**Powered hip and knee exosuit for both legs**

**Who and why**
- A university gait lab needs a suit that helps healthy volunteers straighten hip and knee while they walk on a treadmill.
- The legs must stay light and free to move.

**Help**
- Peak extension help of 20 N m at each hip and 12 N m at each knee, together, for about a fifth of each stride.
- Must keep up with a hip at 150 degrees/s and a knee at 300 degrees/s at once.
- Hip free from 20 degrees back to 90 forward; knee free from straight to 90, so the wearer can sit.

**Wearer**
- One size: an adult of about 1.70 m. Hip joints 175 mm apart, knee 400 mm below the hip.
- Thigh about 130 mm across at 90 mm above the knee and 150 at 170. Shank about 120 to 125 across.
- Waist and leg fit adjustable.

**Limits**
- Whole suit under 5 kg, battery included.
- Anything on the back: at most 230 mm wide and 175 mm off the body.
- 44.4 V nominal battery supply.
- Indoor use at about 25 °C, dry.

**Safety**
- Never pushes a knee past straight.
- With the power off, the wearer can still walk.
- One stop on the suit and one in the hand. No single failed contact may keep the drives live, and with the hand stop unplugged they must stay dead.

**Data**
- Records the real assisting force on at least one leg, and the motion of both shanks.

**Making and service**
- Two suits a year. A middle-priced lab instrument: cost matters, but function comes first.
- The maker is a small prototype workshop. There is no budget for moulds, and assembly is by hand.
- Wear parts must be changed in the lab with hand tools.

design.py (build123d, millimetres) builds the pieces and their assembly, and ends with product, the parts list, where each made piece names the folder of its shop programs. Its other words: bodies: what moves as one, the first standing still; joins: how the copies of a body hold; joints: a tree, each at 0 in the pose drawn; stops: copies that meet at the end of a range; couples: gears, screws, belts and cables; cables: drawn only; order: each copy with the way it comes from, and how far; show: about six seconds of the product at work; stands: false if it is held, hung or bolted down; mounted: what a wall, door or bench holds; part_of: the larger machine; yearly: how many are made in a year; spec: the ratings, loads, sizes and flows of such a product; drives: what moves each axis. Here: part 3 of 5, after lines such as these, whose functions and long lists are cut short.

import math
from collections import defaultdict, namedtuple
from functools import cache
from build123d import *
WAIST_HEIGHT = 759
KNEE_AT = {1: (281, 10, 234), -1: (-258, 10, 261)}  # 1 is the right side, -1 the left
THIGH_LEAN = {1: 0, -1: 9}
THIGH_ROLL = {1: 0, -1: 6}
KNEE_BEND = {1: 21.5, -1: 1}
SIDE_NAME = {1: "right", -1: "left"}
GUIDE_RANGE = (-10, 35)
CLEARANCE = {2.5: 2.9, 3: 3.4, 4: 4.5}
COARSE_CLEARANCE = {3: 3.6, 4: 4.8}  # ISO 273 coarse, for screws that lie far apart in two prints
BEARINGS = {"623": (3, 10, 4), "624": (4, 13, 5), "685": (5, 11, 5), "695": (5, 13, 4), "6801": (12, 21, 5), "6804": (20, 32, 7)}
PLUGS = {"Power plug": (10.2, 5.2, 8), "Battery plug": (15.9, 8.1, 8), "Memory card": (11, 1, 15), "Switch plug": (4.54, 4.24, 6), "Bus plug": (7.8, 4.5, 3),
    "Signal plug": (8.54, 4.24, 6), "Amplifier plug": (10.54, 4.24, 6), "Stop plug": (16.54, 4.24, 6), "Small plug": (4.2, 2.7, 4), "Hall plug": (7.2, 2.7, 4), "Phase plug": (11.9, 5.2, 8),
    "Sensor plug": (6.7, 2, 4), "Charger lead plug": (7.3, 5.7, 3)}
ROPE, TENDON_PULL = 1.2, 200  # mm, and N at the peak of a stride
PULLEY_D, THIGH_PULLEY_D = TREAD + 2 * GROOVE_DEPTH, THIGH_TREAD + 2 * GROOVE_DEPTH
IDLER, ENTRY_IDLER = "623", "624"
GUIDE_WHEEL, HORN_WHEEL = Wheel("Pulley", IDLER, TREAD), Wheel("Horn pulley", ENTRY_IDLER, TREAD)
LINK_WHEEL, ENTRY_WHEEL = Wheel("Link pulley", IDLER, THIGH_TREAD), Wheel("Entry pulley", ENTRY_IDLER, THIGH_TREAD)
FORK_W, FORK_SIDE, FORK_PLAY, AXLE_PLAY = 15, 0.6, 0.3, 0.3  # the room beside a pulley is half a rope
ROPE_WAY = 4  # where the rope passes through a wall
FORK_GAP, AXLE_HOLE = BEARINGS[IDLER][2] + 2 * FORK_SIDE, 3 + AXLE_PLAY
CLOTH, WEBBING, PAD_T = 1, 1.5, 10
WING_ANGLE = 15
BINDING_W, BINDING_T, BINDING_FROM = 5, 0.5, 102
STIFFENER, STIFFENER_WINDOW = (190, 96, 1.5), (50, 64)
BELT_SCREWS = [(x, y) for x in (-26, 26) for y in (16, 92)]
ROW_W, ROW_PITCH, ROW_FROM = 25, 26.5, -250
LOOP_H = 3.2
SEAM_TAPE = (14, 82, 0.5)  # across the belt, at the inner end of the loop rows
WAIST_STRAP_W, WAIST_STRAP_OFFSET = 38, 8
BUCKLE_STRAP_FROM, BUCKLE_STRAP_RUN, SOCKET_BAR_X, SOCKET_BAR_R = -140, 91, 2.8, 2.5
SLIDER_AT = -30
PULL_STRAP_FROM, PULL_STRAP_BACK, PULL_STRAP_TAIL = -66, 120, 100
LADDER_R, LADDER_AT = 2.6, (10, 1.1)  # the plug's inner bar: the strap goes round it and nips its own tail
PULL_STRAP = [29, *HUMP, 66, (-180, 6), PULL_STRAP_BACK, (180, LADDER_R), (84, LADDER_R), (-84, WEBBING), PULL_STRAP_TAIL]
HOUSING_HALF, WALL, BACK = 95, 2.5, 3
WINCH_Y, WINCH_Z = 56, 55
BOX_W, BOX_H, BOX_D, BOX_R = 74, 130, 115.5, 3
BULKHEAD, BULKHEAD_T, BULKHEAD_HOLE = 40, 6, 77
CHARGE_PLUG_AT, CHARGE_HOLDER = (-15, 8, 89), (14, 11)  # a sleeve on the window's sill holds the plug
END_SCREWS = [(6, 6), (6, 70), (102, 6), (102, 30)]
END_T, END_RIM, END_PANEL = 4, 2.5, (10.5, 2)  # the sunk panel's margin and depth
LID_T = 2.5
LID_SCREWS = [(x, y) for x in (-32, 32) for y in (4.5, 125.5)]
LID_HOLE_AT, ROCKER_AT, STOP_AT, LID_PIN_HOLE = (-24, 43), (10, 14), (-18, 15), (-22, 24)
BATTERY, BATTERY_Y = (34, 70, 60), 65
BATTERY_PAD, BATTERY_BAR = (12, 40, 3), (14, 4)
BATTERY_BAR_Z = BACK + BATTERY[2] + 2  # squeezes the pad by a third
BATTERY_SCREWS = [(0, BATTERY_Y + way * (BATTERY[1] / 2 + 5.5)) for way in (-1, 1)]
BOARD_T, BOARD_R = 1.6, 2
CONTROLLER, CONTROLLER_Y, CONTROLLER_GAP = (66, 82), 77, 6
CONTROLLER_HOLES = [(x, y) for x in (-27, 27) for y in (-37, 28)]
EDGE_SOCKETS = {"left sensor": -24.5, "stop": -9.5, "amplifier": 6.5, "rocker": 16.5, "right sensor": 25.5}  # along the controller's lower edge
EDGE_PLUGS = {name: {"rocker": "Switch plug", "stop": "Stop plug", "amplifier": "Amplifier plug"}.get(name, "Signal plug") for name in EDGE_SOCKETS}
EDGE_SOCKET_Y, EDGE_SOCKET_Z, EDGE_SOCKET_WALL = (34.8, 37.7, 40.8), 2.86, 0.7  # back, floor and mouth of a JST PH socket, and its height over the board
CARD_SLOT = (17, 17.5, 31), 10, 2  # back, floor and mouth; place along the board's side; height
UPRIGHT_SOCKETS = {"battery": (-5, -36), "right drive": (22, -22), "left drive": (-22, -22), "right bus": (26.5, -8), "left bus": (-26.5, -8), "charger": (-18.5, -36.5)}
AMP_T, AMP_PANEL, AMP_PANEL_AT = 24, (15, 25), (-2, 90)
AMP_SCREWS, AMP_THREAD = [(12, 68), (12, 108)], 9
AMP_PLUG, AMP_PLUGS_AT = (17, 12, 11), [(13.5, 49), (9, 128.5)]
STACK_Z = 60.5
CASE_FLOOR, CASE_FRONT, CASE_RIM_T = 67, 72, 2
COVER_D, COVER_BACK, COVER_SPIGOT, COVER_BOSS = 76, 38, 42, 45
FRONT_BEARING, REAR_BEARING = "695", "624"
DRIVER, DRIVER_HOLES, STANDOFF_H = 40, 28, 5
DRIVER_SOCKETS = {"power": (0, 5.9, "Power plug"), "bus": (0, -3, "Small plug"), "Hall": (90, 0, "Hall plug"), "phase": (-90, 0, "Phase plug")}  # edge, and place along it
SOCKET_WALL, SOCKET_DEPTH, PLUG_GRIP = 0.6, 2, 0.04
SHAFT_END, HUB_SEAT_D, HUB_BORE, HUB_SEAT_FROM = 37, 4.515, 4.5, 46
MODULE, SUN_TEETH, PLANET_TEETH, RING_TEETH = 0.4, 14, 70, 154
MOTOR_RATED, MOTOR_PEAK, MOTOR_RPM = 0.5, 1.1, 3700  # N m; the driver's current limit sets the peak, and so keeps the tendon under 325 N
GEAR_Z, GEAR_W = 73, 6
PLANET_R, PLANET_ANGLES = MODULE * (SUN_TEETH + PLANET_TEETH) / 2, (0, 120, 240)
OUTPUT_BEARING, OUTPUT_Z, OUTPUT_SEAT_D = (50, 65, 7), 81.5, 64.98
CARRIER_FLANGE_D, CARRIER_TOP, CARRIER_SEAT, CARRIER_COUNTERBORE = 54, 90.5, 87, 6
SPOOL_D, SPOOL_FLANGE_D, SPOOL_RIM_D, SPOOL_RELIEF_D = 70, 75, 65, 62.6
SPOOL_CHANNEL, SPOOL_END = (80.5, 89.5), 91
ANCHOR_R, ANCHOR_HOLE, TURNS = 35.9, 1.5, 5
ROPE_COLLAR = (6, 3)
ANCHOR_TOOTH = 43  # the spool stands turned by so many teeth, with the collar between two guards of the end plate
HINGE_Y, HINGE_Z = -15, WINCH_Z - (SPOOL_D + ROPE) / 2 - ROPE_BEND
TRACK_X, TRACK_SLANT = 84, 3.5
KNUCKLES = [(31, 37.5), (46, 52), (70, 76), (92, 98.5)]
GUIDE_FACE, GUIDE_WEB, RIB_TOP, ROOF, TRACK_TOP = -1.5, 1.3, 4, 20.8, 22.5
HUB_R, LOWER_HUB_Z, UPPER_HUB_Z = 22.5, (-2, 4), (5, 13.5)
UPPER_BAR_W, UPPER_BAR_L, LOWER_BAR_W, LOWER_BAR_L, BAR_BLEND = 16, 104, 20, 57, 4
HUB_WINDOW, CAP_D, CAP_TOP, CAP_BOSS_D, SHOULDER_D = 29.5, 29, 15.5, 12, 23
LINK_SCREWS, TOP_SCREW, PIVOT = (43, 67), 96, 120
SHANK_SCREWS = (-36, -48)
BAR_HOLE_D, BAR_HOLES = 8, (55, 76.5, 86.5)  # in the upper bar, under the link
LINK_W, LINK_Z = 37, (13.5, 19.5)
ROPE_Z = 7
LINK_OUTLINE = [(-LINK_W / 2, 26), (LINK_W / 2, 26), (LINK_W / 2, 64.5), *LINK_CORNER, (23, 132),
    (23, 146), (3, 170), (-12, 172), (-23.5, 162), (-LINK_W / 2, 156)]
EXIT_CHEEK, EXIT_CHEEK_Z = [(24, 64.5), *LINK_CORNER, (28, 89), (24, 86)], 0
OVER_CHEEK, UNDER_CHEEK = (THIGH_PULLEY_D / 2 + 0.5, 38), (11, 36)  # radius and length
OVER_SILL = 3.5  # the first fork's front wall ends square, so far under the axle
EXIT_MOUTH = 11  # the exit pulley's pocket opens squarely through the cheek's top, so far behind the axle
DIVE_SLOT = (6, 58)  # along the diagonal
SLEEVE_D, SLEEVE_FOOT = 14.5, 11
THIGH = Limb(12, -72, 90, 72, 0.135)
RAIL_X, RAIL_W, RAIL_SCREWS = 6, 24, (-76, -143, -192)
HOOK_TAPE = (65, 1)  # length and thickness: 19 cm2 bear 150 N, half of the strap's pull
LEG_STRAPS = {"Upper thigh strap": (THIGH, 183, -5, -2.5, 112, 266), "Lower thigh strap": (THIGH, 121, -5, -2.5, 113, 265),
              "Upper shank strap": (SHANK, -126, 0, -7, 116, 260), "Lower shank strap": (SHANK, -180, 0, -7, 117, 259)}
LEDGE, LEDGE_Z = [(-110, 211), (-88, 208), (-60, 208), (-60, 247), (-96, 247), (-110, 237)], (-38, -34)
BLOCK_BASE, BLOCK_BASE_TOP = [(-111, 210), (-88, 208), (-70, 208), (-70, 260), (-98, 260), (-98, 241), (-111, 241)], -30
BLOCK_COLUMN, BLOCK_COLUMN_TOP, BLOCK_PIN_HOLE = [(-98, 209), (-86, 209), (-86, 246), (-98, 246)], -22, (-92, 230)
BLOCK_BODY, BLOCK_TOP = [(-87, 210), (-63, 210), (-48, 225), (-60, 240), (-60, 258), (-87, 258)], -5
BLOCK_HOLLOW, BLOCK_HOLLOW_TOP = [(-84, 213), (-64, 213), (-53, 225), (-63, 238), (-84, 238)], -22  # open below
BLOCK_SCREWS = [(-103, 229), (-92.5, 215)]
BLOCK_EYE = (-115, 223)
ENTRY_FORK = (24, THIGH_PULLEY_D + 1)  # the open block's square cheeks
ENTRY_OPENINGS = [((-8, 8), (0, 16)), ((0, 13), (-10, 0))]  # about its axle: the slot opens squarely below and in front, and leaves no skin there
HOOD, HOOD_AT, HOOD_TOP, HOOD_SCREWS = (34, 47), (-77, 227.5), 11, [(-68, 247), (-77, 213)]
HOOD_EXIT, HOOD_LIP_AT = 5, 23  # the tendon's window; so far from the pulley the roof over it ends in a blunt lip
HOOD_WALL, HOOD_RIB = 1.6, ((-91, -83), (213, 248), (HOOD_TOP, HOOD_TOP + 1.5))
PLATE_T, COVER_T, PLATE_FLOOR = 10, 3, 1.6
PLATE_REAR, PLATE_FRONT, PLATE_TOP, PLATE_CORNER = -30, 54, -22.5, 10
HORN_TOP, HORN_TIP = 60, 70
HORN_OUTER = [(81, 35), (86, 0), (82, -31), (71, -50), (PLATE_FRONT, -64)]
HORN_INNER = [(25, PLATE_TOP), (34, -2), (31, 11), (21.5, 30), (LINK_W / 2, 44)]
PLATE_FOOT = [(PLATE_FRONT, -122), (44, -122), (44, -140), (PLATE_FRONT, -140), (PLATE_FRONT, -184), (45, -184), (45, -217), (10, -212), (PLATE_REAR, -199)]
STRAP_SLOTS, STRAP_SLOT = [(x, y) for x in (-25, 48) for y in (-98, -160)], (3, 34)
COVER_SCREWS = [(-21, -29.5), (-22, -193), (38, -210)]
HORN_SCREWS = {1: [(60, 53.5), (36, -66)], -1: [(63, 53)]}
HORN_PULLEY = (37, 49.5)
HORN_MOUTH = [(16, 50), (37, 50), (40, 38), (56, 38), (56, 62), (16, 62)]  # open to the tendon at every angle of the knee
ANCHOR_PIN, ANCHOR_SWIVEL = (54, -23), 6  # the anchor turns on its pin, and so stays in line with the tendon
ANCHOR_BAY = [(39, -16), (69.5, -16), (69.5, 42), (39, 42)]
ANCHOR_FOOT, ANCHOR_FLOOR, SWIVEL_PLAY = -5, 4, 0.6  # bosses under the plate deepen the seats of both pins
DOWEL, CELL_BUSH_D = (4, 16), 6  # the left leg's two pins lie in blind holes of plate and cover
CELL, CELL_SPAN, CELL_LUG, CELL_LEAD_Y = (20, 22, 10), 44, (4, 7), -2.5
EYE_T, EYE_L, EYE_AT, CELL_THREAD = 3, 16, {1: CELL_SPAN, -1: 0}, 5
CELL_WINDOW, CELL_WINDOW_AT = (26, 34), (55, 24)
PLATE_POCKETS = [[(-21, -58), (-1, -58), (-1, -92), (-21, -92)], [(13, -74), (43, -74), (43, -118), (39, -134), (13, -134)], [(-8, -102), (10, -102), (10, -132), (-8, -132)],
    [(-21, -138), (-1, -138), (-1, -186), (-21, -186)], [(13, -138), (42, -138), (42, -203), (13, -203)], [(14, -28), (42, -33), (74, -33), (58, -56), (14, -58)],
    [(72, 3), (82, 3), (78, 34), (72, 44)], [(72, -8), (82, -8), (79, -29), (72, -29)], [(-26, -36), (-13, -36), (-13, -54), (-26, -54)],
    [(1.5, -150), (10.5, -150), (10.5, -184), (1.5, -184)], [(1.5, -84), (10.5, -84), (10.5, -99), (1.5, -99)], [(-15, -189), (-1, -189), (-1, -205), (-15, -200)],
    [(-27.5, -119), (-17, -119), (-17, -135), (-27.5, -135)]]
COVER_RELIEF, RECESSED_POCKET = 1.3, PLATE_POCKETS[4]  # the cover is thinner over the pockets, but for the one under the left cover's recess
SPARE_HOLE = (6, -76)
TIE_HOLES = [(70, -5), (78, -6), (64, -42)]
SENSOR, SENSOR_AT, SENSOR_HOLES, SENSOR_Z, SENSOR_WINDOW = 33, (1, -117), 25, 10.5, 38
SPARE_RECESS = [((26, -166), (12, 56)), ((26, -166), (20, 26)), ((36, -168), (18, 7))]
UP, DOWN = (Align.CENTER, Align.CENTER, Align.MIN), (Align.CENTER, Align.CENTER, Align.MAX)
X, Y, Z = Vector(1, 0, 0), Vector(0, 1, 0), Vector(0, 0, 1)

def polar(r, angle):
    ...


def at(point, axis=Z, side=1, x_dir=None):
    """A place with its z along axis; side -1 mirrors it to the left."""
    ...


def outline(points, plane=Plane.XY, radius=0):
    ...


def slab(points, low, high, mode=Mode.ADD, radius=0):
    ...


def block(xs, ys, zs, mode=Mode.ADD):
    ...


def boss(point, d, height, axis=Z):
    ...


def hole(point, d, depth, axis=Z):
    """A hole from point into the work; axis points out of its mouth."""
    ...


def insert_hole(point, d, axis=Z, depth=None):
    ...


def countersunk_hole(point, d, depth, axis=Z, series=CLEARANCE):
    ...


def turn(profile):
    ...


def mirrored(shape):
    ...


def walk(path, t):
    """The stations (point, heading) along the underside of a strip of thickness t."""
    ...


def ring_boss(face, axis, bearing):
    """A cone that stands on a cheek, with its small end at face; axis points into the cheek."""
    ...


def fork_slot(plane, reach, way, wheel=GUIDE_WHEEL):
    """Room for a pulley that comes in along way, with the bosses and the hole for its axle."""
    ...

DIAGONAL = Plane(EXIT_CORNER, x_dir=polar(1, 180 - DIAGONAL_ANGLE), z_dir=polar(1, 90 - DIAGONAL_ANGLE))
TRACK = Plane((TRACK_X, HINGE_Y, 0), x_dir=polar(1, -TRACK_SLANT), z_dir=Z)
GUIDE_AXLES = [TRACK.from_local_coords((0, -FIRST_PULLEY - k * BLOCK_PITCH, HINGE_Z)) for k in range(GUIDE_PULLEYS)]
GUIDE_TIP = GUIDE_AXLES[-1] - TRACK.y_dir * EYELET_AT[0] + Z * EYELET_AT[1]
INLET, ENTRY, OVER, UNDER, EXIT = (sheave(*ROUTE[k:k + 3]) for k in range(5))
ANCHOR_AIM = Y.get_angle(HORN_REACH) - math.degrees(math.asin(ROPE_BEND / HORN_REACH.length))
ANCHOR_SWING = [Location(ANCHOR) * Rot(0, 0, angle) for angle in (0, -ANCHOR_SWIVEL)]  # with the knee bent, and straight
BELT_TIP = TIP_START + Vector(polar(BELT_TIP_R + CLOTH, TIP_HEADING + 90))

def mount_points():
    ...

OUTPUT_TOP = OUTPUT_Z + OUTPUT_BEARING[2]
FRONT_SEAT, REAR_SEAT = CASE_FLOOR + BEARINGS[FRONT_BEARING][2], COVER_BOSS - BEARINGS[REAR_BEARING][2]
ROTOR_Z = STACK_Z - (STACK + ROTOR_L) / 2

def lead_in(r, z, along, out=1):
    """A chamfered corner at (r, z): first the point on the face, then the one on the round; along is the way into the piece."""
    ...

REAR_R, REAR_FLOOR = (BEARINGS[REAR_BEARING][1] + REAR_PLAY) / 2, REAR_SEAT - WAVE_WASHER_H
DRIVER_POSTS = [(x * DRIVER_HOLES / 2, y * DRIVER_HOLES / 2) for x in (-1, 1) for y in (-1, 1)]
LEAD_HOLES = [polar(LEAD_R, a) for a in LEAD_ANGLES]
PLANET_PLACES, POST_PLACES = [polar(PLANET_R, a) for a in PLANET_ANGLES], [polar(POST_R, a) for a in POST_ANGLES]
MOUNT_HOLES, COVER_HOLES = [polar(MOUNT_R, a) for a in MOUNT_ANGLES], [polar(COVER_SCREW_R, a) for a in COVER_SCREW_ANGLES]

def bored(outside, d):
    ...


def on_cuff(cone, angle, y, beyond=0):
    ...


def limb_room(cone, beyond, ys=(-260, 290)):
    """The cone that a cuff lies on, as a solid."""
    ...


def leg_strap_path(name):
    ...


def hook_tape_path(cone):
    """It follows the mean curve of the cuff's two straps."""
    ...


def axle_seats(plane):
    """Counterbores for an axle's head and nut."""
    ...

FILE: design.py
def entry_block(hood):
    with BuildPart() as body:
        slab(BLOCK_BASE, LEDGE_Z[1], BLOCK_BASE_TOP, radius=2)
        slab(BLOCK_COLUMN, LEDGE_Z[1], BLOCK_COLUMN_TOP, radius=1)
        slab(BLOCK_BODY, LEDGE_Z[1], BLOCK_TOP, radius=1.5)
        slab(BLOCK_HOLLOW, LEDGE_Z[1], BLOCK_HOLLOW_TOP, Mode.SUBTRACT, 3)
        with Locations(ENTRY.plane):
            Cylinder(THIGH_PULLEY_D / 2, FORK_W)
        if not hood:
            with Locations(at(ENTRY.plane.origin, ENTRY.plane.z_dir, x_dir=ENTRY.way_out)):
                Box(*ENTRY_FORK, FORK_W)
        boss((*BLOCK_EYE, LEDGE_Z[1]), 10, 3)  # eye for an elastic cord
        hole((BLOCK_EYE[0] - 0.5, BLOCK_EYE[1], LEDGE_Z[1] + 3), 5, 3)
        hole((*BLOCK_PIN_HOLE, BLOCK_COLUMN_TOP), 3, 8)
        add(limb_room(THIGH, 0.4), mode=Mode.SUBTRACT)
        gap = BEARINGS[ENTRY_IDLER][2] / 2 + FORK_SIDE
        with Locations(at(ENTRY.plane.origin, ENTRY.plane.z_dir, x_dir=ENTRY.way_out)):
            for xs, ys in () if hood else ENTRY_OPENINGS:
                block(xs, ys, (-gap, gap), Mode.SUBTRACT)
        fork_slot(ENTRY.plane, 30, ENTRY.plane.x_dir, ENTRY_WHEEL)
        axle_seats(ENTRY.plane)
        hole(ENTRY.arrives, ROPE_WAY, (ENTRY.arrives - INLET.leaves).length, ENTRY.way_in)
        hole(ENTRY.leaves, ROPE_WAY, 40, -ENTRY.way_out)
        for x, y in BLOCK_SCREWS:
            hole((x, y, 0), CLEARANCE[4], -LEDGE_Z[1])
            hole((x, y, 0), 8, -BLOCK_BASE_TOP)
        for x, y in HOOD_SCREWS if hood else ():
            insert_hole((x, y, BLOCK_TOP), 3, depth=6)
    return body.part


@cache
def make_right_entry_block():
    return entry_block(hood=False)


@cache
def make_left_entry_block():
    return mirrored(entry_block(hood=True))


@cache
def make_entry_hood():
    with BuildPart() as hood:
        with Locations((*HOOD_AT, BLOCK_TOP)):
            Box(*HOOD, HOOD_TOP - BLOCK_TOP, align=UP)
        fillet(hood.edges().filter_by(Axis.Z).group_by(Axis.Y)[0], 11)
        fillet(hood.edges().filter_by(Axis.Z).group_by(Axis.Y)[-1], 4)
        chamfer(hood.faces().sort_by(Axis.Z)[-1].edges(), 2)
        block(*HOOD_RIB)
        rim = hood.faces().sort_by(Axis.Z)[0]
        extrude(offset(rim, -HOOD_WALL, mode=Mode.PRIVATE), HOOD_TOP - BLOCK_TOP - 2.5, dir=Z, mode=Mode.SUBTRACT)
        for x, y in HOOD_SCREWS:
            boss((x, y, BLOCK_TOP), 8, HOOD_TOP - BLOCK_TOP - 2)
            hole((x, y, HOOD_TOP), CLEARANCE[3], HOOD_TOP - BLOCK_TOP)
            hole((x, y, HOOD_TOP), 6.2, 4)
        with Locations(at(ENTRY.leaves, ENTRY.way_out, x_dir=DIAGONAL.z_dir)):  # the tendon's way out
            Box(HOOD_EXIT, HOOD_EXIT, 40, align=UP, mode=Mode.SUBTRACT)
            with Locations((0, HOOD_EXIT / 2, HOOD_LIP_AT)):
                Box(HOOD_EXIT, HOOD_EXIT, 10, align=UP, mode=Mode.SUBTRACT)
        mirror(about=Plane.YZ, mode=Mode.REPLACE)
    return hood.part


PIVOT_BORE = BEARINGS["6801"][1] - 0.06  # nylon grips a 6801 bearing; its shoulder and the slide plate keep the link on it


def fork_cheeks(pulley, radius, length):
    """The side view of a fork that stands on the link."""
    s, z, _ = DIAGONAL.to_local_coords(pulley.plane.origin)
    with BuildSketch(DIAGONAL.offset(FORK_W / 2)) as sketch:
        with Locations((s, z)):
            Circle(radius)
        add(outline([(s - length / 2, LINK_Z[0]), (s + length / 2, LINK_Z[0]), (s + length / 2, LINK_Z[1]), (s + 0.7 * radius, z + 0.7 * radius),
            (s - 0.7 * radius, z + 0.7 * radius), (s - length / 2, LINK_Z[1])]))
        with Locations((s, LINK_Z[0])):
            Rectangle(length, 20, align=(Align.CENTER, Align.MAX), mode=Mode.SUBTRACT)
    return sketch.sketch


@cache
def make_right_thigh_link():
    low, top = LINK_Z
    axle = EXIT.plane.origin
    with BuildPart() as link:
        slab(LINK_OUTLINE, low, top, radius=1)
        extrude(fork_cheeks(OVER, *OVER_CHEEK), FORK_W, dir=-DIAGONAL.z_dir)
        extrude(fork_cheeks(UNDER, *UNDER_CHEEK), FORK_W + 6.5, dir=-DIAGONAL.z_dir)
        # under the plate: the extension stop beside the hub's bar, and the exit pulley's pocket
        slab([(UPPER_BAR_W / 2 + 0.2, 42), (LINK_W / 2, 42), (LINK_W / 2, 66), (30, 66), (30, 86), (UPPER_BAR_W / 2 + 0.2, 86)], UPPER_HUB_Z[0], low)
        slab(EXIT_CHEEK, EXIT_CHEEK_Z, low)
        block((axle.X, axle.X + THIGH_PULLEY_D), (HORN_TOP, axle.Y + 1), (ROPE_Z - FORK_GAP / 2, ROPE_Z + FORK_GAP / 2), Mode.SUBTRACT)  # the tendon swings 14 degrees forward
        block((axle.X - EXIT_MOUTH, axle.X), (axle.Y, axle.Y + THIGH_PULLEY_D / 2), (ROPE_Z - FORK_GAP / 2, ROPE_Z + FORK_GAP / 2), Mode.SUBTRACT)
        fork_slot(EXIT.plane, 20, -Y, LINK_WHEEL)
        with Locations(DIAGONAL):
            block(DIVE_SLOT, (ROPE_Z - 2.5, top + 4), (-FORK_GAP / 2, FORK_GAP / 2), Mode.SUBTRACT)  # the tendon dives through the plate
        with Locations(at(OVER.plane.origin, DIAGONAL.z_dir, x_dir=DIAGONAL.x_dir)):
            Box(40, THIGH_PULLEY_D + 6, FORK_GAP, align=(Align.MIN, Align.CENTER, Align.CENTER), mode=Mode.SUBTRACT)  # the fork is open at its tip
        with Locations(at(OVER.plane.origin - Z * OVER_SILL, DIAGONAL.z_dir, x_dir=Z)):
            Box(THIGH_PULLEY_D / 2, OVER_CHEEK[1], FORK_GAP, align=(Align.MIN, Align.CENTER, Align.CENTER), mode=Mode.SUBTRACT)
        fork_slot(OVER.plane, 20, -Z, LINK_WHEEL)
        fork_slot(UNDER.plane, 20, Z, LINK_WHEEL)
        with Locations(at(OVER.plane.origin + Z * (THIGH_PULLEY_D / 2 + 1.8), DIAGONAL.z_dir, x_dir=Z)):
            Box(2.4, 4, FORK_W)  # keeps a slack rope in the groove
            with Locations((-2, 0, FORK_W / 2 - 2.5), (-2, 0, 2.5 - FORK_W / 2)):
                Box(3, 4, 5)
        with Locations(at(UNDER.plane.origin - DIAGONAL.z_dir * FORK_W / 2, -DIAGONAL.z_dir, x_dir=Z)):
            Box(30, 5.8, 4.3, align=UP, mode=Mode.SUBTRACT)  # nut slot
        hole(UNDER.plane.origin + DIAGONAL.z_dir * (FORK_W / 2 + 5), 6.5, 5, DIAGONAL.z_dir)  # room for the screw's head
        countersunk_hole((axle.X, axle.Y, top), 3, top - ROPE_Z - 3)
        for y in LINK_SCREWS:
            hole((0, y, top), CLEARANCE[4], top - low)
            hole((0, y, top), 9, 2.4)
        countersunk_hole((0, TOP_SCREW, top), 4, top - low)
        hole((0, PIVOT, top), PIVOT_BORE, BEARINGS["6801"][2])
        hole((0, PIVOT, top), 18.5, top - low)
    return link.part


@cache
def make_left_thigh_link():
    return mirrored(make_right_thigh_link())


SLEEVE_TOP = LINK_Z[1] + 1.5
SLEEVE_OUTSIDE = [*lead_in(BEARINGS["6801"][0] / 2, SLEEVE_FOOT, 1, -1), (BEARINGS["6801"][0] / 2, LINK_Z[1]),
    (SLEEVE_D / 2 - 0.5, LINK_Z[1]), (SLEEVE_D / 2 - 0.5, SLEEVE_TOP)]


@cache
def make_pivot_sleeve():
    with BuildPart() as sleeve:
        turn(bored(SLEEVE_OUTSIDE, 0))
        countersunk_hole((0, 0, SLEEVE_TOP), 4, SLEEVE_TOP - SLEEVE_FOOT)
    return sleeve.part


# ---------------------------------------------------------------- knee

KNEE_FLOOR = UPPER_HUB_Z[0] + 1  # the shoulder lies under the bearing, so the upper hub is captive on the lower one
KNEE_SEAT = KNEE_FLOOR + BEARINGS["6804"][2]
KNEE_BORE = BEARINGS["6804"][1] - 0.025  # grips a 6804 bearing
SPIGOT_TOP, SPIGOT_FLOOR = KNEE_SEAT - 0.2, LOWER_HUB_Z[1] - 0.5
CAP_OUTSIDE = [*lead_in(CAP_BOSS_D / 2 - 0.02, LOWER_HUB_Z[1], 1, -1), (CAP_BOSS_D / 2 - 0.02, KNEE_SEAT), (SHOULDER_D / 2, KNEE_SEAT),
    (SHOULDER_D / 2, KNEE_SEAT + 0.4), (CAP_D / 2, KNEE_SEAT + 0.4), *lead_in(CAP_D / 2, CAP_TOP, -1, -1)[::-1]]
CAP_THREAD, CAP_DRILL = 7.1, 8.2


def hub_outline(width, reach):
    """A round hub with a bar that reaches up or down."""
    with BuildSketch() as sketch:
        Circle(HUB_R)
        with Locations((0, reach / 2)):
            Rectangle(width, abs(reach))
        fillet(sketch.vertices().filter_by(lambda v: abs(abs(v.X) - width / 2) < 0.01), BAR_BLEND)
    return sketch.sketch


@cache
def make_upper_hub():
    low, top = UPPER_HUB_Z
    with BuildPart() as hub:
        extrude(Pos(0, 0, low) * hub_outline(UPPER_BAR_W, UPPER_BAR_L), top - low)
        seat = KNEE_BORE / 2
        revolve(outline(bored([(HUB_WINDOW / 2, low), (HUB_WINDOW / 2, KNEE_FLOOR), (seat, KNEE_FLOOR), *lead_in(seat, top, -1)[::-1]], 0), Plane.XZ),
            Axis.Z, mode=Mode.SUBTRACT)
        for y in (*LINK_SCREWS, TOP_SCREW):
            hole((0, y, top), 4, top - low)
        for y in BAR_HOLES:
            hole((0, y, top), BAR_HOLE_D, top - low)
    return hub.part


@cache
def make_lower_hub():
    low, top = LOWER_HUB_Z
    with BuildPart() as hub:
        extrude(Pos(0, 0, low) * hub_outline(LOWER_BAR_W, -LOWER_BAR_L), top - low)
        seat = BEARINGS["6804"][0] / 2
        turn(bored([(SHOULDER_D / 2, top), (SHOULDER_D / 2, KNEE_FLOOR), (seat, KNEE_FLOOR), *lead_in(seat, SPIGOT_TOP, -1, -1)[::-1]], 0))
        hole((0, 0, SPIGOT_TOP), CAP_BOSS_D, SPIGOT_TOP - SPIGOT_FLOOR)
        countersunk_hole((0, 0, low), 4, top - low, -Z)
        for y in SHANK_SCREWS:
            hole((0, y, top), 4, top - low)
    return hub.part


@cache
def make_knee_cap():
    with BuildPart() as cap:
        turn(bored(CAP_OUTSIDE, 0))
        hole((0, 0, LOWER_HUB_Z[1]), 4, CAP_THREAD, -Z)
        hole((0, 0, LOWER_HUB_Z[1]), 3.3, CAP_DRILL, -Z)
    return cap.part


# ---------------------------------------------------------------- shank plate

def plate_outline(z, slots=True):
    with BuildSketch(Plane.XY.offset(z)) as sketch:
        with BuildLine():
            Polyline(HORN_INNER[-1], (HORN_INNER[-1][0], HORN_TOP), (HORN_TIP, HORN_TOP))
            Spline((HORN_TIP, HORN_TOP), *HORN_OUTER)
            Polyline(HORN_OUTER[-1], *PLATE_FOOT, (PLATE_REAR, PLATE_TOP - PLATE_CORNER))
            RadiusArc((PLATE_REAR, PLATE_TOP - PLATE_CORNER), (PLATE_REAR + PLATE_CORNER, PLATE_TOP), PLATE_CORNER)
            Line((PLATE_REAR + PLATE_CORNER, PLATE_TOP), HORN_INNER[0])
            Spline(*HORN_INNER, tangents=((1, 1), (0, 1)))
        make_face()
        fillet(sketch.vertices().filter_by(lambda v: v.Y < -195 or v.Y > HORN_TOP - 1), 3)
        Circle(HUB_R + 1, mode=Mode.SUBTRACT)
        with Locations(*STRAP_SLOTS):
            SlotOverall(*STRAP_SLOT[::-1], rotation=90, mode=Mode.SUBTRACT)
    return sketch.sketch


def sensor_screws(side):
    return [(SENSOR_AT[0] + way * side * SENSOR_HOLES / 2, SENSOR_AT[1] + way * SENSOR_HOLES / 2) for way in (1, -1)]


HORN_FACES = [ROPE_Z + way * BEARINGS[ENTRY_IDLER][2] / 2 for way in (-1, 1)]
EYE_FACES = [ROPE_Z + way * (EYE_T + SWIVEL_PLAY) / 2 for way in (-1, 1)]
DOWEL_Z = ANCHOR_FOOT + 1


def shank_plate(side):
    """The tray under the cover, drawn for the right leg."""
    with BuildPart() as plate:
        extrude(plate_outline(0), PLATE_T, dir=Z)
        for corners in PLATE_POCKETS:
            slab(corners, PLATE_FLOOR, PLATE_T, Mode.SUBTRACT, 2)
        slab(ANCHOR_BAY, PLATE_FLOOR, PLATE_T, Mode.SUBTRACT, 4)
        slab(HORN_MOUTH, HORN_FACES[0] - FORK_SIDE, PLATE_T, Mode.SUBTRACT)
        hole((*HORN_PULLEY, PLATE_T), PULLEY_D + 1.6, PLATE_T - HORN_FACES[0] + FORK_SIDE)
        ring_boss((*HORN_PULLEY, HORN_FACES[0]), -Z, ENTRY_IDLER)
        hole((*ANCHOR_PIN, PLATE_T), 13, PLATE_T - ANCHOR_FLOOR)
        with Locations((*ANCHOR_PIN, ANCHOR_FLOOR)):
            Box(13, CELL_SPAN / 2, PLATE_T, align=(Align.CENTER, Align.MIN, Align.MIN), mode=Mode.SUBTRACT)
        block((-LOWER_BAR_W / 2 - 0.2, LOWER_BAR_W / 2 + 0.2), (-LOWER_BAR_L - 0.3, 0), (0, LOWER_HUB_Z[1]), Mode.SUBTRACT)
        hole((0, 0, LOWER_HUB_Z[1]), 2 * HUB_R + 5, LOWER_HUB_Z[1])
        for x, y in (HORN_PULLEY, ANCHOR_PIN):
            boss((x, y, ANCHOR_FOOT), 12, -ANCHOR_FOOT)
        if side == 1:
            lug = [(swing * Pos(0, CELL_SPAN)).position for swing in ANCHOR_SWING]  # the load cell's upper lug swings in a well
            for width, low, high, mode in ((17, -2.5, 0, Mode.ADD), (13, -0.5, PLATE_FLOOR, Mode.SUBTRACT)):
                with BuildSketch(Plane.XY.offset(low)):
                    SlotCenterPoint((lug[0] + lug[1]) / 2, lug[1], width)
                extrude(amount=high - low, mode=mode)
            insert_hole((*HORN_PULLEY, HORN_FACES[0]), 4)
            insert_hole((*ANCHOR_PIN, ANCHOR_FLOOR), 4)
            block((60, 90), (CELL_LEAD_Y - 1.5, CELL_LEAD_Y + 1.5), (5, PLATE_T), Mode.SUBTRACT)
        else:
            boss((*ANCHOR_PIN, ANCHOR_FLOOR), 9, EYE_FACES[0] - ANCHOR_FLOOR)
            for x, y in (HORN_PULLEY, ANCHOR_PIN):
                hole((x, y, PLATE_T), DOWEL[0] + AXLE_PLAY, PLATE_T - DOWEL_Z)
        for x, y in COVER_SCREWS:
            insert_hole((x, y, PLATE_T), 3, depth=8)
        for x, y in HORN_SCREWS[side]:
            insert_hole((x, y, PLATE_T), 4, depth=PLATE_T)
        for x, y in sensor_screws(side):
            boss((x, y, PLATE_FLOOR), 8, SENSOR_Z - PLATE_FLOOR)
            insert_hole((x, y, SENSOR_Z), 3)
        for y in SHANK_SCREWS:
            hole((0, y, PLATE_T), CLEARANCE[4], PLATE_T)
        for y in RAIL_SCREWS:
            (hole((RAIL_X, y, PLATE_T), CLEARANCE[4], PLATE_T) if y == RAIL_SCREWS[1] else countersunk_hole((RAIL_X, y, PLATE_T), 4, PLATE_T))
    return plate.part


def shank_cover(side):
    top = PLATE_T + COVER_T
    with BuildPart() as cover:
        extrude(plate_outline(PLATE_T), COVER_T, dir=Z)
        for corners in PLATE_POCKETS:
            if side == 1 or corners is not RECESSED_POCKET:
                slab(corners, PLATE_T, PLATE_T + COVER_RELIEF, Mode.SUBTRACT, 2)
        with BuildSketch(Plane.XY.offset(PLATE_T)):
            with Locations(SENSOR_AT):
                RectangleRounded(SENSOR_WINDOW, SENSOR_WINDOW, 1.5)
            if side == 1:
                with Locations(CELL_WINDOW_AT):
                    RectangleRounded(*CELL_WINDOW, 11)
                with Locations(*[swing * Pos(0, CELL_SPAN / 2) for swing in ANCHOR_SWING]):
                    add(jacket_outline(0.75))
                with Locations(*TIE_HOLES):
                    Circle(1.5)
        extrude(amount=COVER_T, mode=Mode.SUBTRACT)
        ring_boss((*HORN_PULLEY, HORN_FACES[1]), Z, ENTRY_IDLER)
        if side == -1:
            for centre, size in SPARE_RECESS:
                with Locations((*centre, top)):
                    Box(*size, 1.4, align=DOWN, mode=Mode.SUBTRACT)
            hole((*SPARE_HOLE, top), 3, COVER_T)
            boss((*ANCHOR_PIN, PLATE_T), 9, PLATE_T - EYE_FACES[1], -Z)
            for x, y in (HORN_PULLEY, ANCHOR_PIN):
                hole((x, y, DOWEL_Z), DOWEL[0] + AXLE_PLAY, DOWEL[1] + 0.2, -Z)
        for x, y in COVER_SCREWS:
            countersunk_hole((x, y, top), 3, COVER_T, series=COARSE_CLEARANCE)
        for x, y in [*HORN_SCREWS[side], *((0, y) for y in SHANK_SCREWS), (RAIL_X, RAIL_SCREWS[1])]:
            countersunk_hole((x, y, top), 4, COVER_T, series=COARSE_CLEARANCE)
        for x, y in (ANCHOR_PIN, HORN_PULLEY) if side == 1 else ():  # these two screws are axles, and locate the cover
            countersunk_hole((x, y, top), 4, top - HORN_FACES[1])
    return cover.part


@cache
def make_right_shank_plate():
    return shank_plate(1)


@cache
def make_left_shank_plate():
    return mirrored(shank_plate(-1))


@cache
def make_right_shank_cover():
    return shank_cover(1)


@cache
def make_left_shank_cover():
    return mirrored(shank_cover(-1))


@cache
def make_load_cell():
    """A tension link about its middle: a lug that swivels on a bush below, a tapped one above."""
    swivel = PLATE_T - ANCHOR_FLOOR - SWIVEL_PLAY
    with BuildPart() as cell:
        Box(CELL[0] - 3, CELL[1] - 2, swivel)
        for y, top, neck, lug, d in ((-CELL_SPAN / 2, swivel / 2, swivel, swivel, CELL_BUSH_D + 0.1), (CELL_SPAN / 2, -EYE_T / 2, 3.2, CELL_THREAD, 4)):
            block((-4, 4), (0, y), (top - neck, top))
            boss((0, y, top), 11, lug, -Z)
            hole((0, y, top), d, lug)
    return cell.part


def jacket_outline(grow=0):
    (x, y), (lug_x, lug_y) = (size / 2 + grow for size in CELL[:2]), CELL_LUG
    return outline([(-x, -y), (x, -y), (x, y - lug_y - 2 * grow), (x + lug_x, y - lug_y - 2 * grow), (x + lug_x, y), (-x, y)], radius=1.5)


@cache
def make_load_cell_jacket():
    with BuildPart() as jacket:
        extrude(Pos(0, 0, -3) * jacket_outline(), CELL[2] - 0.5, dir=Z)
        add(make_load_cell(), mode=Mode.SUBTRACT)
    return jacket.part


CELL_BUSH_OUTSIDE, CELL_BUSH_BORE = [*lead_in(CELL_BUSH_D / 2, PLATE_T, -1, -1), (CELL_BUSH_D / 2, ANCHOR_FLOOR)], 4.1


@cache
def make_cell_bush():
    with BuildPart() as bush:
        turn(bored(CELL_BUSH_OUTSIDE, CELL_BUSH_BORE))
    return bush.part


@cache
def make_rope_terminal():
    with BuildPart() as eye:
        Cylinder(5, EYE_T)
        boss((0, 3, 0), 2.8, EYE_L - 3, Y)  # swaged on the rope
        hole((0, 0, EYE_T / 2), 4.2, EYE_T)
    return eye.part


# ---------------------------------------------------------------- where each copy goes

PLACES, BODIES = defaultdict(list), defaultdict(list, frame=[])
JOINS, JOINTS, COUPLES, STOPS, DRIVES, CABLES, GROUPS, ORDER = ([] for _ in range(8))

WAIST = at((0, 0, WAIST_HEIGHT), -Y, x_dir=X)
THIGH_FRAME = {side: at(KNEE_AT[side], -Y, x_dir=X) * Rot(0, 0, -side * THIGH_LEAN[side]) * Pos(0, 0, CAP_TOP) * Rot(0, THIGH_ROLL[side], 0) * Pos(0, 0, -CAP_TOP)
    for side in (1, -1)}
SHANK_FRAME = {side: THIGH_FRAME[side] * Rot(0, 0, -side * KNEE_BEND[side]) for side in (1, -1)}
WINCH_FRAME = {side: WAIST * at((0, WINCH_Y, WINCH_Z), X, side, Y) for side in (1, -1)}
KNEE_LEVER, HIP_LEVER = 60, 100  # the tendon's mean distance from each axis
HIP_SPEED = 143  # degrees a second in walking
GEAR_RATIO = RING_TEETH / SUN_TEETH


def numbers(vector):
    return [round(v, 4) for v in vector]


class Bench:
    """Places copies in a frame, mirrored on the left, and notes each one's body and step of assembly."""

    def __init__(self, frame, body="frame", side=1, steps=ORDER, name=None):
        self.frame, self.body, self.side, self.steps, self.name = frame, body, side, steps, name

    def at(self, point=(0, 0, 0), axis=Z, x_dir=None):
        return self.frame * at(point, axis, self.side, x_dir)

    def point(self, point):
        return numbers(self.at(point).position)

    def way(self, axis):
        return numbers(self.at(axis).position - self.frame.position)

    def place(self, piece, place, body=None):
        PLACES[piece].append(place)
        BODIES[body or self.body].append(copy := f"{piece}-{len(PLACES[piece])}")
        return copy

    def step(self, copies, way, travel=30):
        self.steps.append({"put": copies, "in_place": way} if isinstance(way, str) else {"put": copies, "from": self.way(way), "travel": travel})

    def put(self, piece, point=(0, 0, 0), axis=Z, x_dir=None, way=None, travel=30, body=None):
        copy = self.place(piece, self.at(point, axis, x_dir), body)
        self.step([copy], way or axis, travel)
        return copy

    def put_all(self, piece, points, z=0, axis=Z, way=None, travel=25, into=None):
        copies = [self.place(piece, self.at(Vector(p) + Z * z, axis)) for p in points]
        self.step(copies, way or axis, travel)
        JOINS.extend([copy, into, "press"] for copy in copies if into)
        return copies

    def bearing(self, size, point, axis, outer_body=None, inner_body=None, way=None):
        place = self.at(point, axis)
        rings = [self.place(f"Bearing {size} outer ring", place, outer_body), self.place(f"Bearing {size} inner ring", place, inner_body)]
        self.step(rings, way or axis, 45)
        return rings

    def group(self, name, body=None):
        return Bench(self.frame, body or self.body, self.side, [], name)

    def fit(self, group, way, travel):
        GROUPS.append({"group": group.name, "steps": group.steps})
        self.step(["@" + group.name], way, travel)

    def hinge(self, moves, point, axis, on=None, **words):
        JOINTS.append({"name": moves, "type": "hinge", "on": on or self.body, "moves": moves,
            "at": self.point(point), "axis": self.way(Vector(axis) * self.side), **words})


Socket = namedtuple("Socket", "plug mouth heading across")
BOARD_FACE, DRIVER_FACE = BOX_D - CONTROLLER_GAP - BOARD_T, COVER_BACK - STANDOFF_H - BOARD_T
SENSOR_SOCKET = Socket("Sensor plug", Vector(SENSOR_AT[0] - SENSOR / 2 + 2, SENSOR_AT[1], SENSOR_Z + BOARD_T + 1.8), -X, Y)


def controller_socket(name):
    if name in EDGE_SOCKETS:
        return Socket(EDGE_PLUGS[name], Vector(EDGE_SOCKETS[name], CONTROLLER_Y - EDGE_SOCKET_Y[1], BOARD_FACE - EDGE_SOCKET_Z), -Y, X)
    x, y = UPRIGHT_SOCKETS[name]
    plug, height, across = {"battery": ("Battery plug", 16, X), "bus": ("Bus plug", 6.1, Y), "charger": ("Charger lead plug", 7.1, X)}.get(name.split()[-1], ("Power plug", 10.1, X))
    return Socket(plug, Vector(x, CONTROLLER_Y - y, BOARD_FACE - height), -Z, across)


def driver_socket(name):
    edge, along, plug = DRIVER_SOCKETS[name]
    heading, across = Vector(polar(1, -edge)), Vector(polar(1, 90 - edge))
    return Socket(plug, heading * (DRIVER / 2 - SOCKET_DEPTH) - across * along + Z * (DRIVER_FACE - SOCKET_WALL - PLUGS[plug][1] / 2), heading, across)


def join(how, *pairs):
    JOINS.extend([a, b, how] for a, b in pairs)


def anchor_bench(side):
    return Bench(SHANK_FRAME[side] * Pos(side * ANCHOR_PIN[0], ANCHOR_PIN[1], ROPE_Z) * Rot(0, 0, side * ANCHOR_AIM), f"{SIDE_NAME[side]} anchor", side)


def fit_pulley(bench, centre, axle, way, screw=None, kind=GUIDE_WHEEL):
    """A pulley on its bearing; the axle's head lies toward axle."""
    name, (bore, _, width) = f"idler {sum(joint['name'].startswith('idler') for joint in JOINTS) + 1}", BEARINGS[kind.bearing]
    unit = bench.group(name + " with its bearing")
    wheel = unit.put(kind.name, centre, axle, body=name)
    outer, _ = unit.bearing(kind.bearing, centre - axle * width / 2, axle, outer_body=name)
    join("press", (outer, wheel))
    bench.fit(unit, way, 30)
    bench.hinge(name, centre, axle)
    if screw:
        bench.put(screw, centre + axle * FORK_W / 2, axle, travel=FORK_W + 2 * bore)
        bench.put(f"Lock nut M{bore}", centre - axle * FORK_W / 2, -axle, travel=6)


def lay_out_belt():
    belt = Bench(WAIST)
    lining = belt.put("Belt lining", (0, 0, -2 * CLOTH - PAD_T))
    pad = belt.put("Belt pad", (0, 0, -CLOTH - PAD_T))
    plate = belt.group("stiffener with its nuts")
    stiffener = plate.put("Belt stiffener", (0, 0, -CLOTH - STIFFENER[2]))
    plate.put_all("Clinch nut M4", BELT_SCREWS, -CLOTH - STIFFENER[2], -Z, into=stiffener)
    belt.fit(plate, Z, 30)
    borders = [belt.put("Belt border", (0, 0, -CLOTH - PAD_T / 2), Y, X * side, way=Z) for side in (1, -1)]
    facing = belt.put("Belt facing", (0, 0, -CLOTH))
    join("glue", (pad, lining), (stiffener, facing))
    join("sew", *((border, cloth) for border in borders for cloth in (lining, facing)))
    for side in (1, -1):
        join("sew", (belt.put("Belt binding", (0, 0, BINDING_T * (side < 0)), Z * side, X * side, way=Z), facing))
        wing = Bench(WAIST * Pos(side * BELT_TIP.X, BELT_TIP.Y) * Rot(0, 0, side * WING_ANGLE), side=side)
        rows = [wing.put("Loop row", (ROW_FROM, k * ROW_PITCH, 0), Z, X) for k in (-1, 0, 1)]
        seam = wing.put("Seam tape", (ROW_FROM - SEAM_TAPE[0] / 2, 0, 0), Z, X)
        join("sew", *((cloth, facing) for cloth in (*rows, seam)))
        if side == 1:
            wing.put("Strap slider", (SLIDER_AT, WAIST_STRAP_OFFSET, 0), Z, X)
            bar = walk(PULL_STRAP, WEBBING)[-5][0] + Vector(PULL_STRAP_FROM, -WEBBING - LADDER_R)
            plug = wing.put("Buckle plug", (bar.X + LADDER_AT[0], WAIST_STRAP_OFFSET, bar.Y - LADDER_AT[1]), Z, -X, way=-Z)
            strap = wing.put("Pull strap", (PULL_STRAP_FROM, WAIST_STRAP_OFFSET, 0), Z, X, way="threaded")
            join("sew", (strap, facing))
            join("tie", (strap, plug))  # a ladder lock sets the waist's size: it grips under load and lets go when lifted
        else:
            socket = wing.put("Buckle socket", (BUCKLE_STRAP_FROM + BUCKLE_STRAP_RUN - SOCKET_BAR_X, WAIST_STRAP_OFFSET, LOOP_H + WEBBING + SOCKET_BAR_R), Z, X)
            strap = wing.put("Buckle strap", (BUCKLE_STRAP_FROM, WAIST_STRAP_OFFSET, LOOP_H), Z, X, way="threaded")
            join("sew", (strap, rows[1]))
            join("tie", (strap, socket))  # the strap is sewn to itself round the socket's bar

def lay_out_housing():
    waist = Bench(WAIST)
    shell = waist.group("housing with its inserts")
    housing = shell.put("Drive housing")
    shell.put_all("Insert M3x4", LID_SCREWS, BOX_D, into=housing)
    shell.put_all("Insert M3x4", BATTERY_SCREWS, BATTERY_BAR_Z, into=housing)
    for side in (1, -1):
        shell.put_all("Insert M3x4", [(side * BULKHEAD, y, z) for y, z in mount_points()], axis=X * side, into=housing)
        shell.put_all("Insert M3x4", [(side * HOUSING_HALF, y, z) for y, z in END_SCREWS], axis=X * side, into=housing)
    waist.fit(shell, Z, 30)
    waist.put_all("Button screw M4x8", BELT_SCREWS, BACK)
    join("glue", (waist.put("Charge plug", CHARGE_PLUG_AT, -Y, X, way=Y, travel=14), housing))
    waist.put("Battery", (0, BATTERY_Y, BACK), travel=120)
    keeper = waist.group("battery bar with its pad")
    bar = keeper.put("Battery bar", (0, 0, BATTERY_BAR_Z))
    join("glue", (keeper.put("Battery pad", (0, BATTERY_Y, BATTERY_BAR_Z), -Z, X), bar))
    waist.fit(keeper, Z, 60)
    waist.put_all("Button screw M3x8", BATTERY_SCREWS, BATTERY_BAR_Z + BATTERY_BAR[1])


def lay_out_winch(side):
    name, waist = SIDE_NAME[side], Bench(WAIST, side=side)
    rotor, spool = f"{name} rotor", f"{name} spool"
    winch = Bench(WINCH_FRAME[side], steps=[], name=f"{name} winch")
    case = winch.put("Motor case")
    winch.put_all("Planet pin", PLANET_PLACES, into=case)
    stator = [winch.place(piece, winch.at((0, 0, STACK_Z), -Z, X)) for piece in ("Motor stator", "Motor windings", "Motor Hall board")]
    winch.step(stator, -Z, 40)
    core = winch.group(f"{name} rotor on its shaft", rotor)
    shaft = core.put("Sun shaft", x_dir=X)
    front = core.bearing(FRONT_BEARING, (0, 0, CASE_FLOOR), Z, outer_body="frame", way=-Z)
    hub = core.put("Rotor hub", way=-Z, travel=35)
    magnets = core.put("Motor rotor", (0, 0, ROTOR_Z), way=-Z)
    rear = core.bearing(REAR_BEARING, (0, 0, REAR_SEAT), Z, outer_body="frame", way=-Z)
    winch.fit(core, -Z, 45)
    winch.put("Wave washer", (0, 0, REAR_FLOOR), way=-Z)
    cover = winch.put("Motor cover", way=-Z)
    winch.put_all("Cap screw M2.5x6", COVER_HOLES, COVER_BACK, -Z)
    winch.put_all("Lead bush", LEAD_HOLES, COVER_BACK, -Z, into=cover)
    target = winch.put("Encoder magnet", (0, 0, SHAFT_END), -Z, body=rotor)
    winch.put_all("Standoff", DRIVER_POSTS, COVER_BACK, -Z)
    driver = winch.put("Motor driver", (0, 0, COVER_BACK - STANDOFF_H), -Z, X)
    winch.put_all("Cap screw M2.5x5", DRIVER_POSTS, DRIVER_FACE, -Z)
    for socket in DRIVER_SOCKETS:
        join("press", (winch.put(*driver_socket(socket), travel=10), driver))  # the plug's friction lock
    join("glue", (stator[0], case), (magnets, hub), (target, shaft))
    join("press", (hub, shaft), (front[1], shaft), (rear[1], shaft), (front[0], case))
    planets = []
    for k, (angle, place) in enumerate(zip(PLANET_ANGLES, PLANET_PLACES)):
        body, unit = f"{name} planet {k + 1}", winch.group(f"{name} planet {k + 1} with its bearing")
        meshed = angle + 180 - (0.5 - angle * SUN_TEETH / 360) * 360 / PLANET_TEETH
        planets.append(unit.put("Planet", place, x_dir=polar(1, meshed), body=body))
        outer, _ = unit.bearing("685", (*place, GEAR_Z), Z, outer_body=body, way=-Z)
        join("press", (outer, planets[-1]))
        winch.fit(unit, Z, 20)
        winch.hinge(body, (*place, GEAR_Z + 2.5), Z)
    winch.put_all("Planet spacer", PLANET_PLACES)
    winch.put_all("Carrier post", POST_PLACES)
    drum = winch.group(f"{name} spool with its bearing", spool)
    anchor = (180 - side * ANCHOR_TOOTH * 360) / RING_TEETH
    ring = drum.put("Spool", x_dir=polar(1, anchor))
    output = [drum.place("Output bearing outer ring", winch.at((0, 0, OUTPUT_Z))), drum.place("Output bearing inner ring", winch.at((0, 0, OUTPUT_Z)), "frame")]
    drum.step(output, Z)
    retainer = drum.put("Retaining ring", (0, 0, OUTPUT_TOP))
    join("press", (drum.put("Gear seal", way=-Z), ring))
    winch.fit(drum, Z, 25)
    winch.put("Carrier")
    winch.put_all("Cap screw M3x20", POST_PLACES, CARRIER_SEAT)
    turns = winch.put("Bare tendon turns" if side == 1 else "Coated tendon turns", x_dir=polar(1, anchor), way="wound", body=spool)
    winch.put("Rope stop", (*polar(ANCHOR_R, anchor), SPOOL_END), x_dir=polar(1, anchor), body=spool)
    winch.put("Set screw M2x3", (*polar(ANCHOR_R - ROPE / 2 - 3, anchor), SPOOL_END + ROPE_COLLAR[1] / 2), -Vector(polar(1, anchor)), travel=5, body=spool)
    JOINS.extend([[output[0], ring, "press"], [retainer, ring, "snap"], [turns, ring, "linked"]])
    waist.fit(winch, X, 90)
    waist.put_all("Cap screw M3x6", [(BULKHEAD + CASE_RIM_T, y, z) for y, z in mount_points()], axis=X, travel=60)
    waist.put(f"{name.capitalize()} end plate", way=X)
    waist.put_all("Button screw M3x8", [(HOUSING_HALF + END_T, y, z) for y, z in END_SCREWS], axis=X)

    winch.hinge(rotor, (0, 0, CASE_FLOOR), Z)
    winch.hinge(spool, (0, 0, OUTPUT_Z + 3.5), Z)
    # The tendon only pulls, and extends hip and knee together: the spool pays out the sum of both, 192 + 115 mm of its 1100.
    COUPLES.append({"follows": spool, "drive": f"{name} knee", "ratio": round(-side * 2 * KNEE_LEVER / (SPOOL_D + ROPE), 3), "cable": True})
    COUPLES.extend({"follows": f"{name} planet {k + 1}", "drive": spool, "ratio": RING_TEETH / PLANET_TEETH, "between": [planet, ring]}
        for k, planet in enumerate(planets))
    COUPLES.append({"follows": rotor, "drive": f"{name} planet 1", "ratio": -PLANET_TEETH / SUN_TEETH, "between": [shaft, planets[0]]})
    # 95 % in the gears and 87.6 % along the tendon; the hip takes its share of the speed first
    gain = GEAR_RATIO * 2 * KNEE_LEVER / (SPOOL_D + ROPE)
    DRIVES.append({"joint": f"{name} knee", "by": [stator[0], magnets], "rated": round(MOTOR_RATED * gain * 0.95 * 0.876, 1),
        "peak": round(MOTOR_PEAK * gain * 0.95 * 0.876, 1), "speed": round(MOTOR_RPM * 6 / gain - HIP_SPEED * HIP_LEVER / KNEE_LEVER, -1), "brake": False})


def lay_out_lid():
    waist, top = Bench(WAIST), BOX_D + LID_T
    panel = waist.group("lid with the electronics")
    lid = panel.put("Lid", (0, 0, BOX_D))
    posts = [(x, CONTROLLER_Y - y) for x, y in CONTROLLER_HOLES]
    panel.put_all("Insert M3x4", posts, BOX_D - CONTROLLER_GAP, -Z, into=lid)
    panel.step([panel.place("Amplifier", panel.at((0, 0, top))),
                *(panel.place("Amplifier terminal", panel.at((*p, top + AMP_T / 2 + 2), Z, X * way)) for p, way in zip(AMP_PLUGS_AT, (1, -1)))], Z)
    panel.put_all("Button screw M3x10", AMP_SCREWS, BOX_D, -Z)
    switch = [panel.place("Rocker switch", panel.at((*ROCKER_AT, top))), panel.place("Rocker", panel.at((*ROCKER_AT, top + 1)) * Rot(0, -10, 0), "rocker")]
    panel.step(switch, Z)
    join("snap", (switch[0], lid))
    stop = [panel.place("Stop switch", panel.at((*STOP_AT, top))), panel.place("Stop button", panel.at((*STOP_AT, top)), "stop button")]
    panel.step(stop, Z)
    panel.put("Stop switch nut", (*STOP_AT, BOX_D), -Z, X)
    board = panel.put("Controller board", (0, CONTROLLER_Y, BOX_D - CONTROLLER_GAP), -Z, X)
    panel.put_all("Button screw M3x6", posts, BOARD_FACE, -Z)
    (_, floor, _), y, high = CARD_SLOT
    join("press", (panel.put("Memory card", (floor, CONTROLLER_Y - y, BOARD_FACE - high / 2), X, Y, travel=20), board))
    for socket in EDGE_SOCKETS:
        join("press", (panel.put(*controller_socket(socket), travel=8), board))  # the plug's friction lock
    # The leads from the bay are plugged in while the lid is held above it, on their service loops
    for socket in UPRIGHT_SOCKETS:
        panel.put(*controller_socket(socket), travel=8)
    waist.fit(panel, Z, 30)
    waist.put_all("Black screw M3x8", LID_SCREWS, top)
    waist.hinge("rocker", (*ROCKER_AT, top + 1), Y, range=[0, 20], holds_by=switch)
    JOINTS.append({"name": "stop button", "type": "slide", "on": "frame", "moves": "stop button", "at": waist.point((*STOP_AT, top)),
        "axis": waist.way(-Z), "range": [0, 1.5], "holds_by": stop})


def lay_out_guide(side):
    name, waist = SIDE_NAME[side], Bench(WAIST, side=side)
    body = f"{name} guide"
    track = waist.group(body + " with its pulleys", body)
    guide = track.put(f"{name.capitalize()} guide")
    for axle in GUIDE_AXLES:
        fit_pulley(track, axle, TRACK.x_dir, -Z, screw="Axle screw M3x20")
    join("glue", (track.put("Tip eyelet", GUIDE_TIP, -TRACK.y_dir, travel=10), guide))
    middle = (GUIDE_AXLES[0] + GUIDE_AXLES[-1]) / 2
    join("glue", (track.put("Guide liner", (middle.X, middle.Y, GUIDE_FACE), -Z, TRACK.x_dir), guide))
    fit_pulley(waist, Vector(TRACK_X, HINGE_Y, HINGE_Z), X, -Y)
    waist.fit(track, -Y, 30)
    waist.put("Hinge pin", (KNUCKLES[-1][1], HINGE_Y, HINGE_Z), X, travel=80, body=body)
    waist.put("Lock nut M3", (KNUCKLES[0][0], HINGE_Y, HINGE_Z), -X, travel=8, body=body)
    waist.hinge(body, (TRACK_X, HINGE_Y, HINGE_Z), X, range=list(GUIDE_RANGE), holds_by="load")


def on_strip(path, t, station):
    """The place on a strip's underside at one of its stations: x along it, z through it."""
    point, heading = walk(path, t)[station]
    along, up = polar(1, heading)
    return at((point.X, 0, point.Y), (-up, 0, along), x_dir=(along, 0, up))


def fit_liner_and_straps(bench, cone, bore, cuff, limb_name):
    join("glue", (bench.put(f"{limb_name} liner", (bore.x, 0, 0), way=-Z, travel=90), cuff))
    for name, (limb, y, shift, beyond, start, _) in LEG_STRAPS.items():
        if limb == cone:
            path = leg_strap_path(name)
            z, x = polar(1, start)
            on_leg = bench.at(on_cuff(cone, start, y, beyond + WEBBING) + X * shift, (-x, 0, -z), (z, 0, -x))
            place = on_leg * on_strip(path, WEBBING, len(path) // 2).inverse()
            bench.step([strap := bench.place(name, place)], "threaded")
            join("tie", (strap, cuff))  # round a bar at each edge: one tail is sewn to the strap, the other is pulled tight and its hook tape pressed down
            lie = path[-2][1]
            under_tail = on_strip([*path[:-2], (path[-2][0] + math.degrees(HOOK_TAPE[0] / 2 / lie), lie)], WEBBING, -1) * Pos(0, 0, -HOOK_TAPE[1])
            bench.step([tape := bench.place(f"{limb_name} hook tape", place * under_tail * on_strip(hook_tape_path(cone), HOOK_TAPE[1], 2).inverse())], "threaded")
            join("sew", (tape, strap))
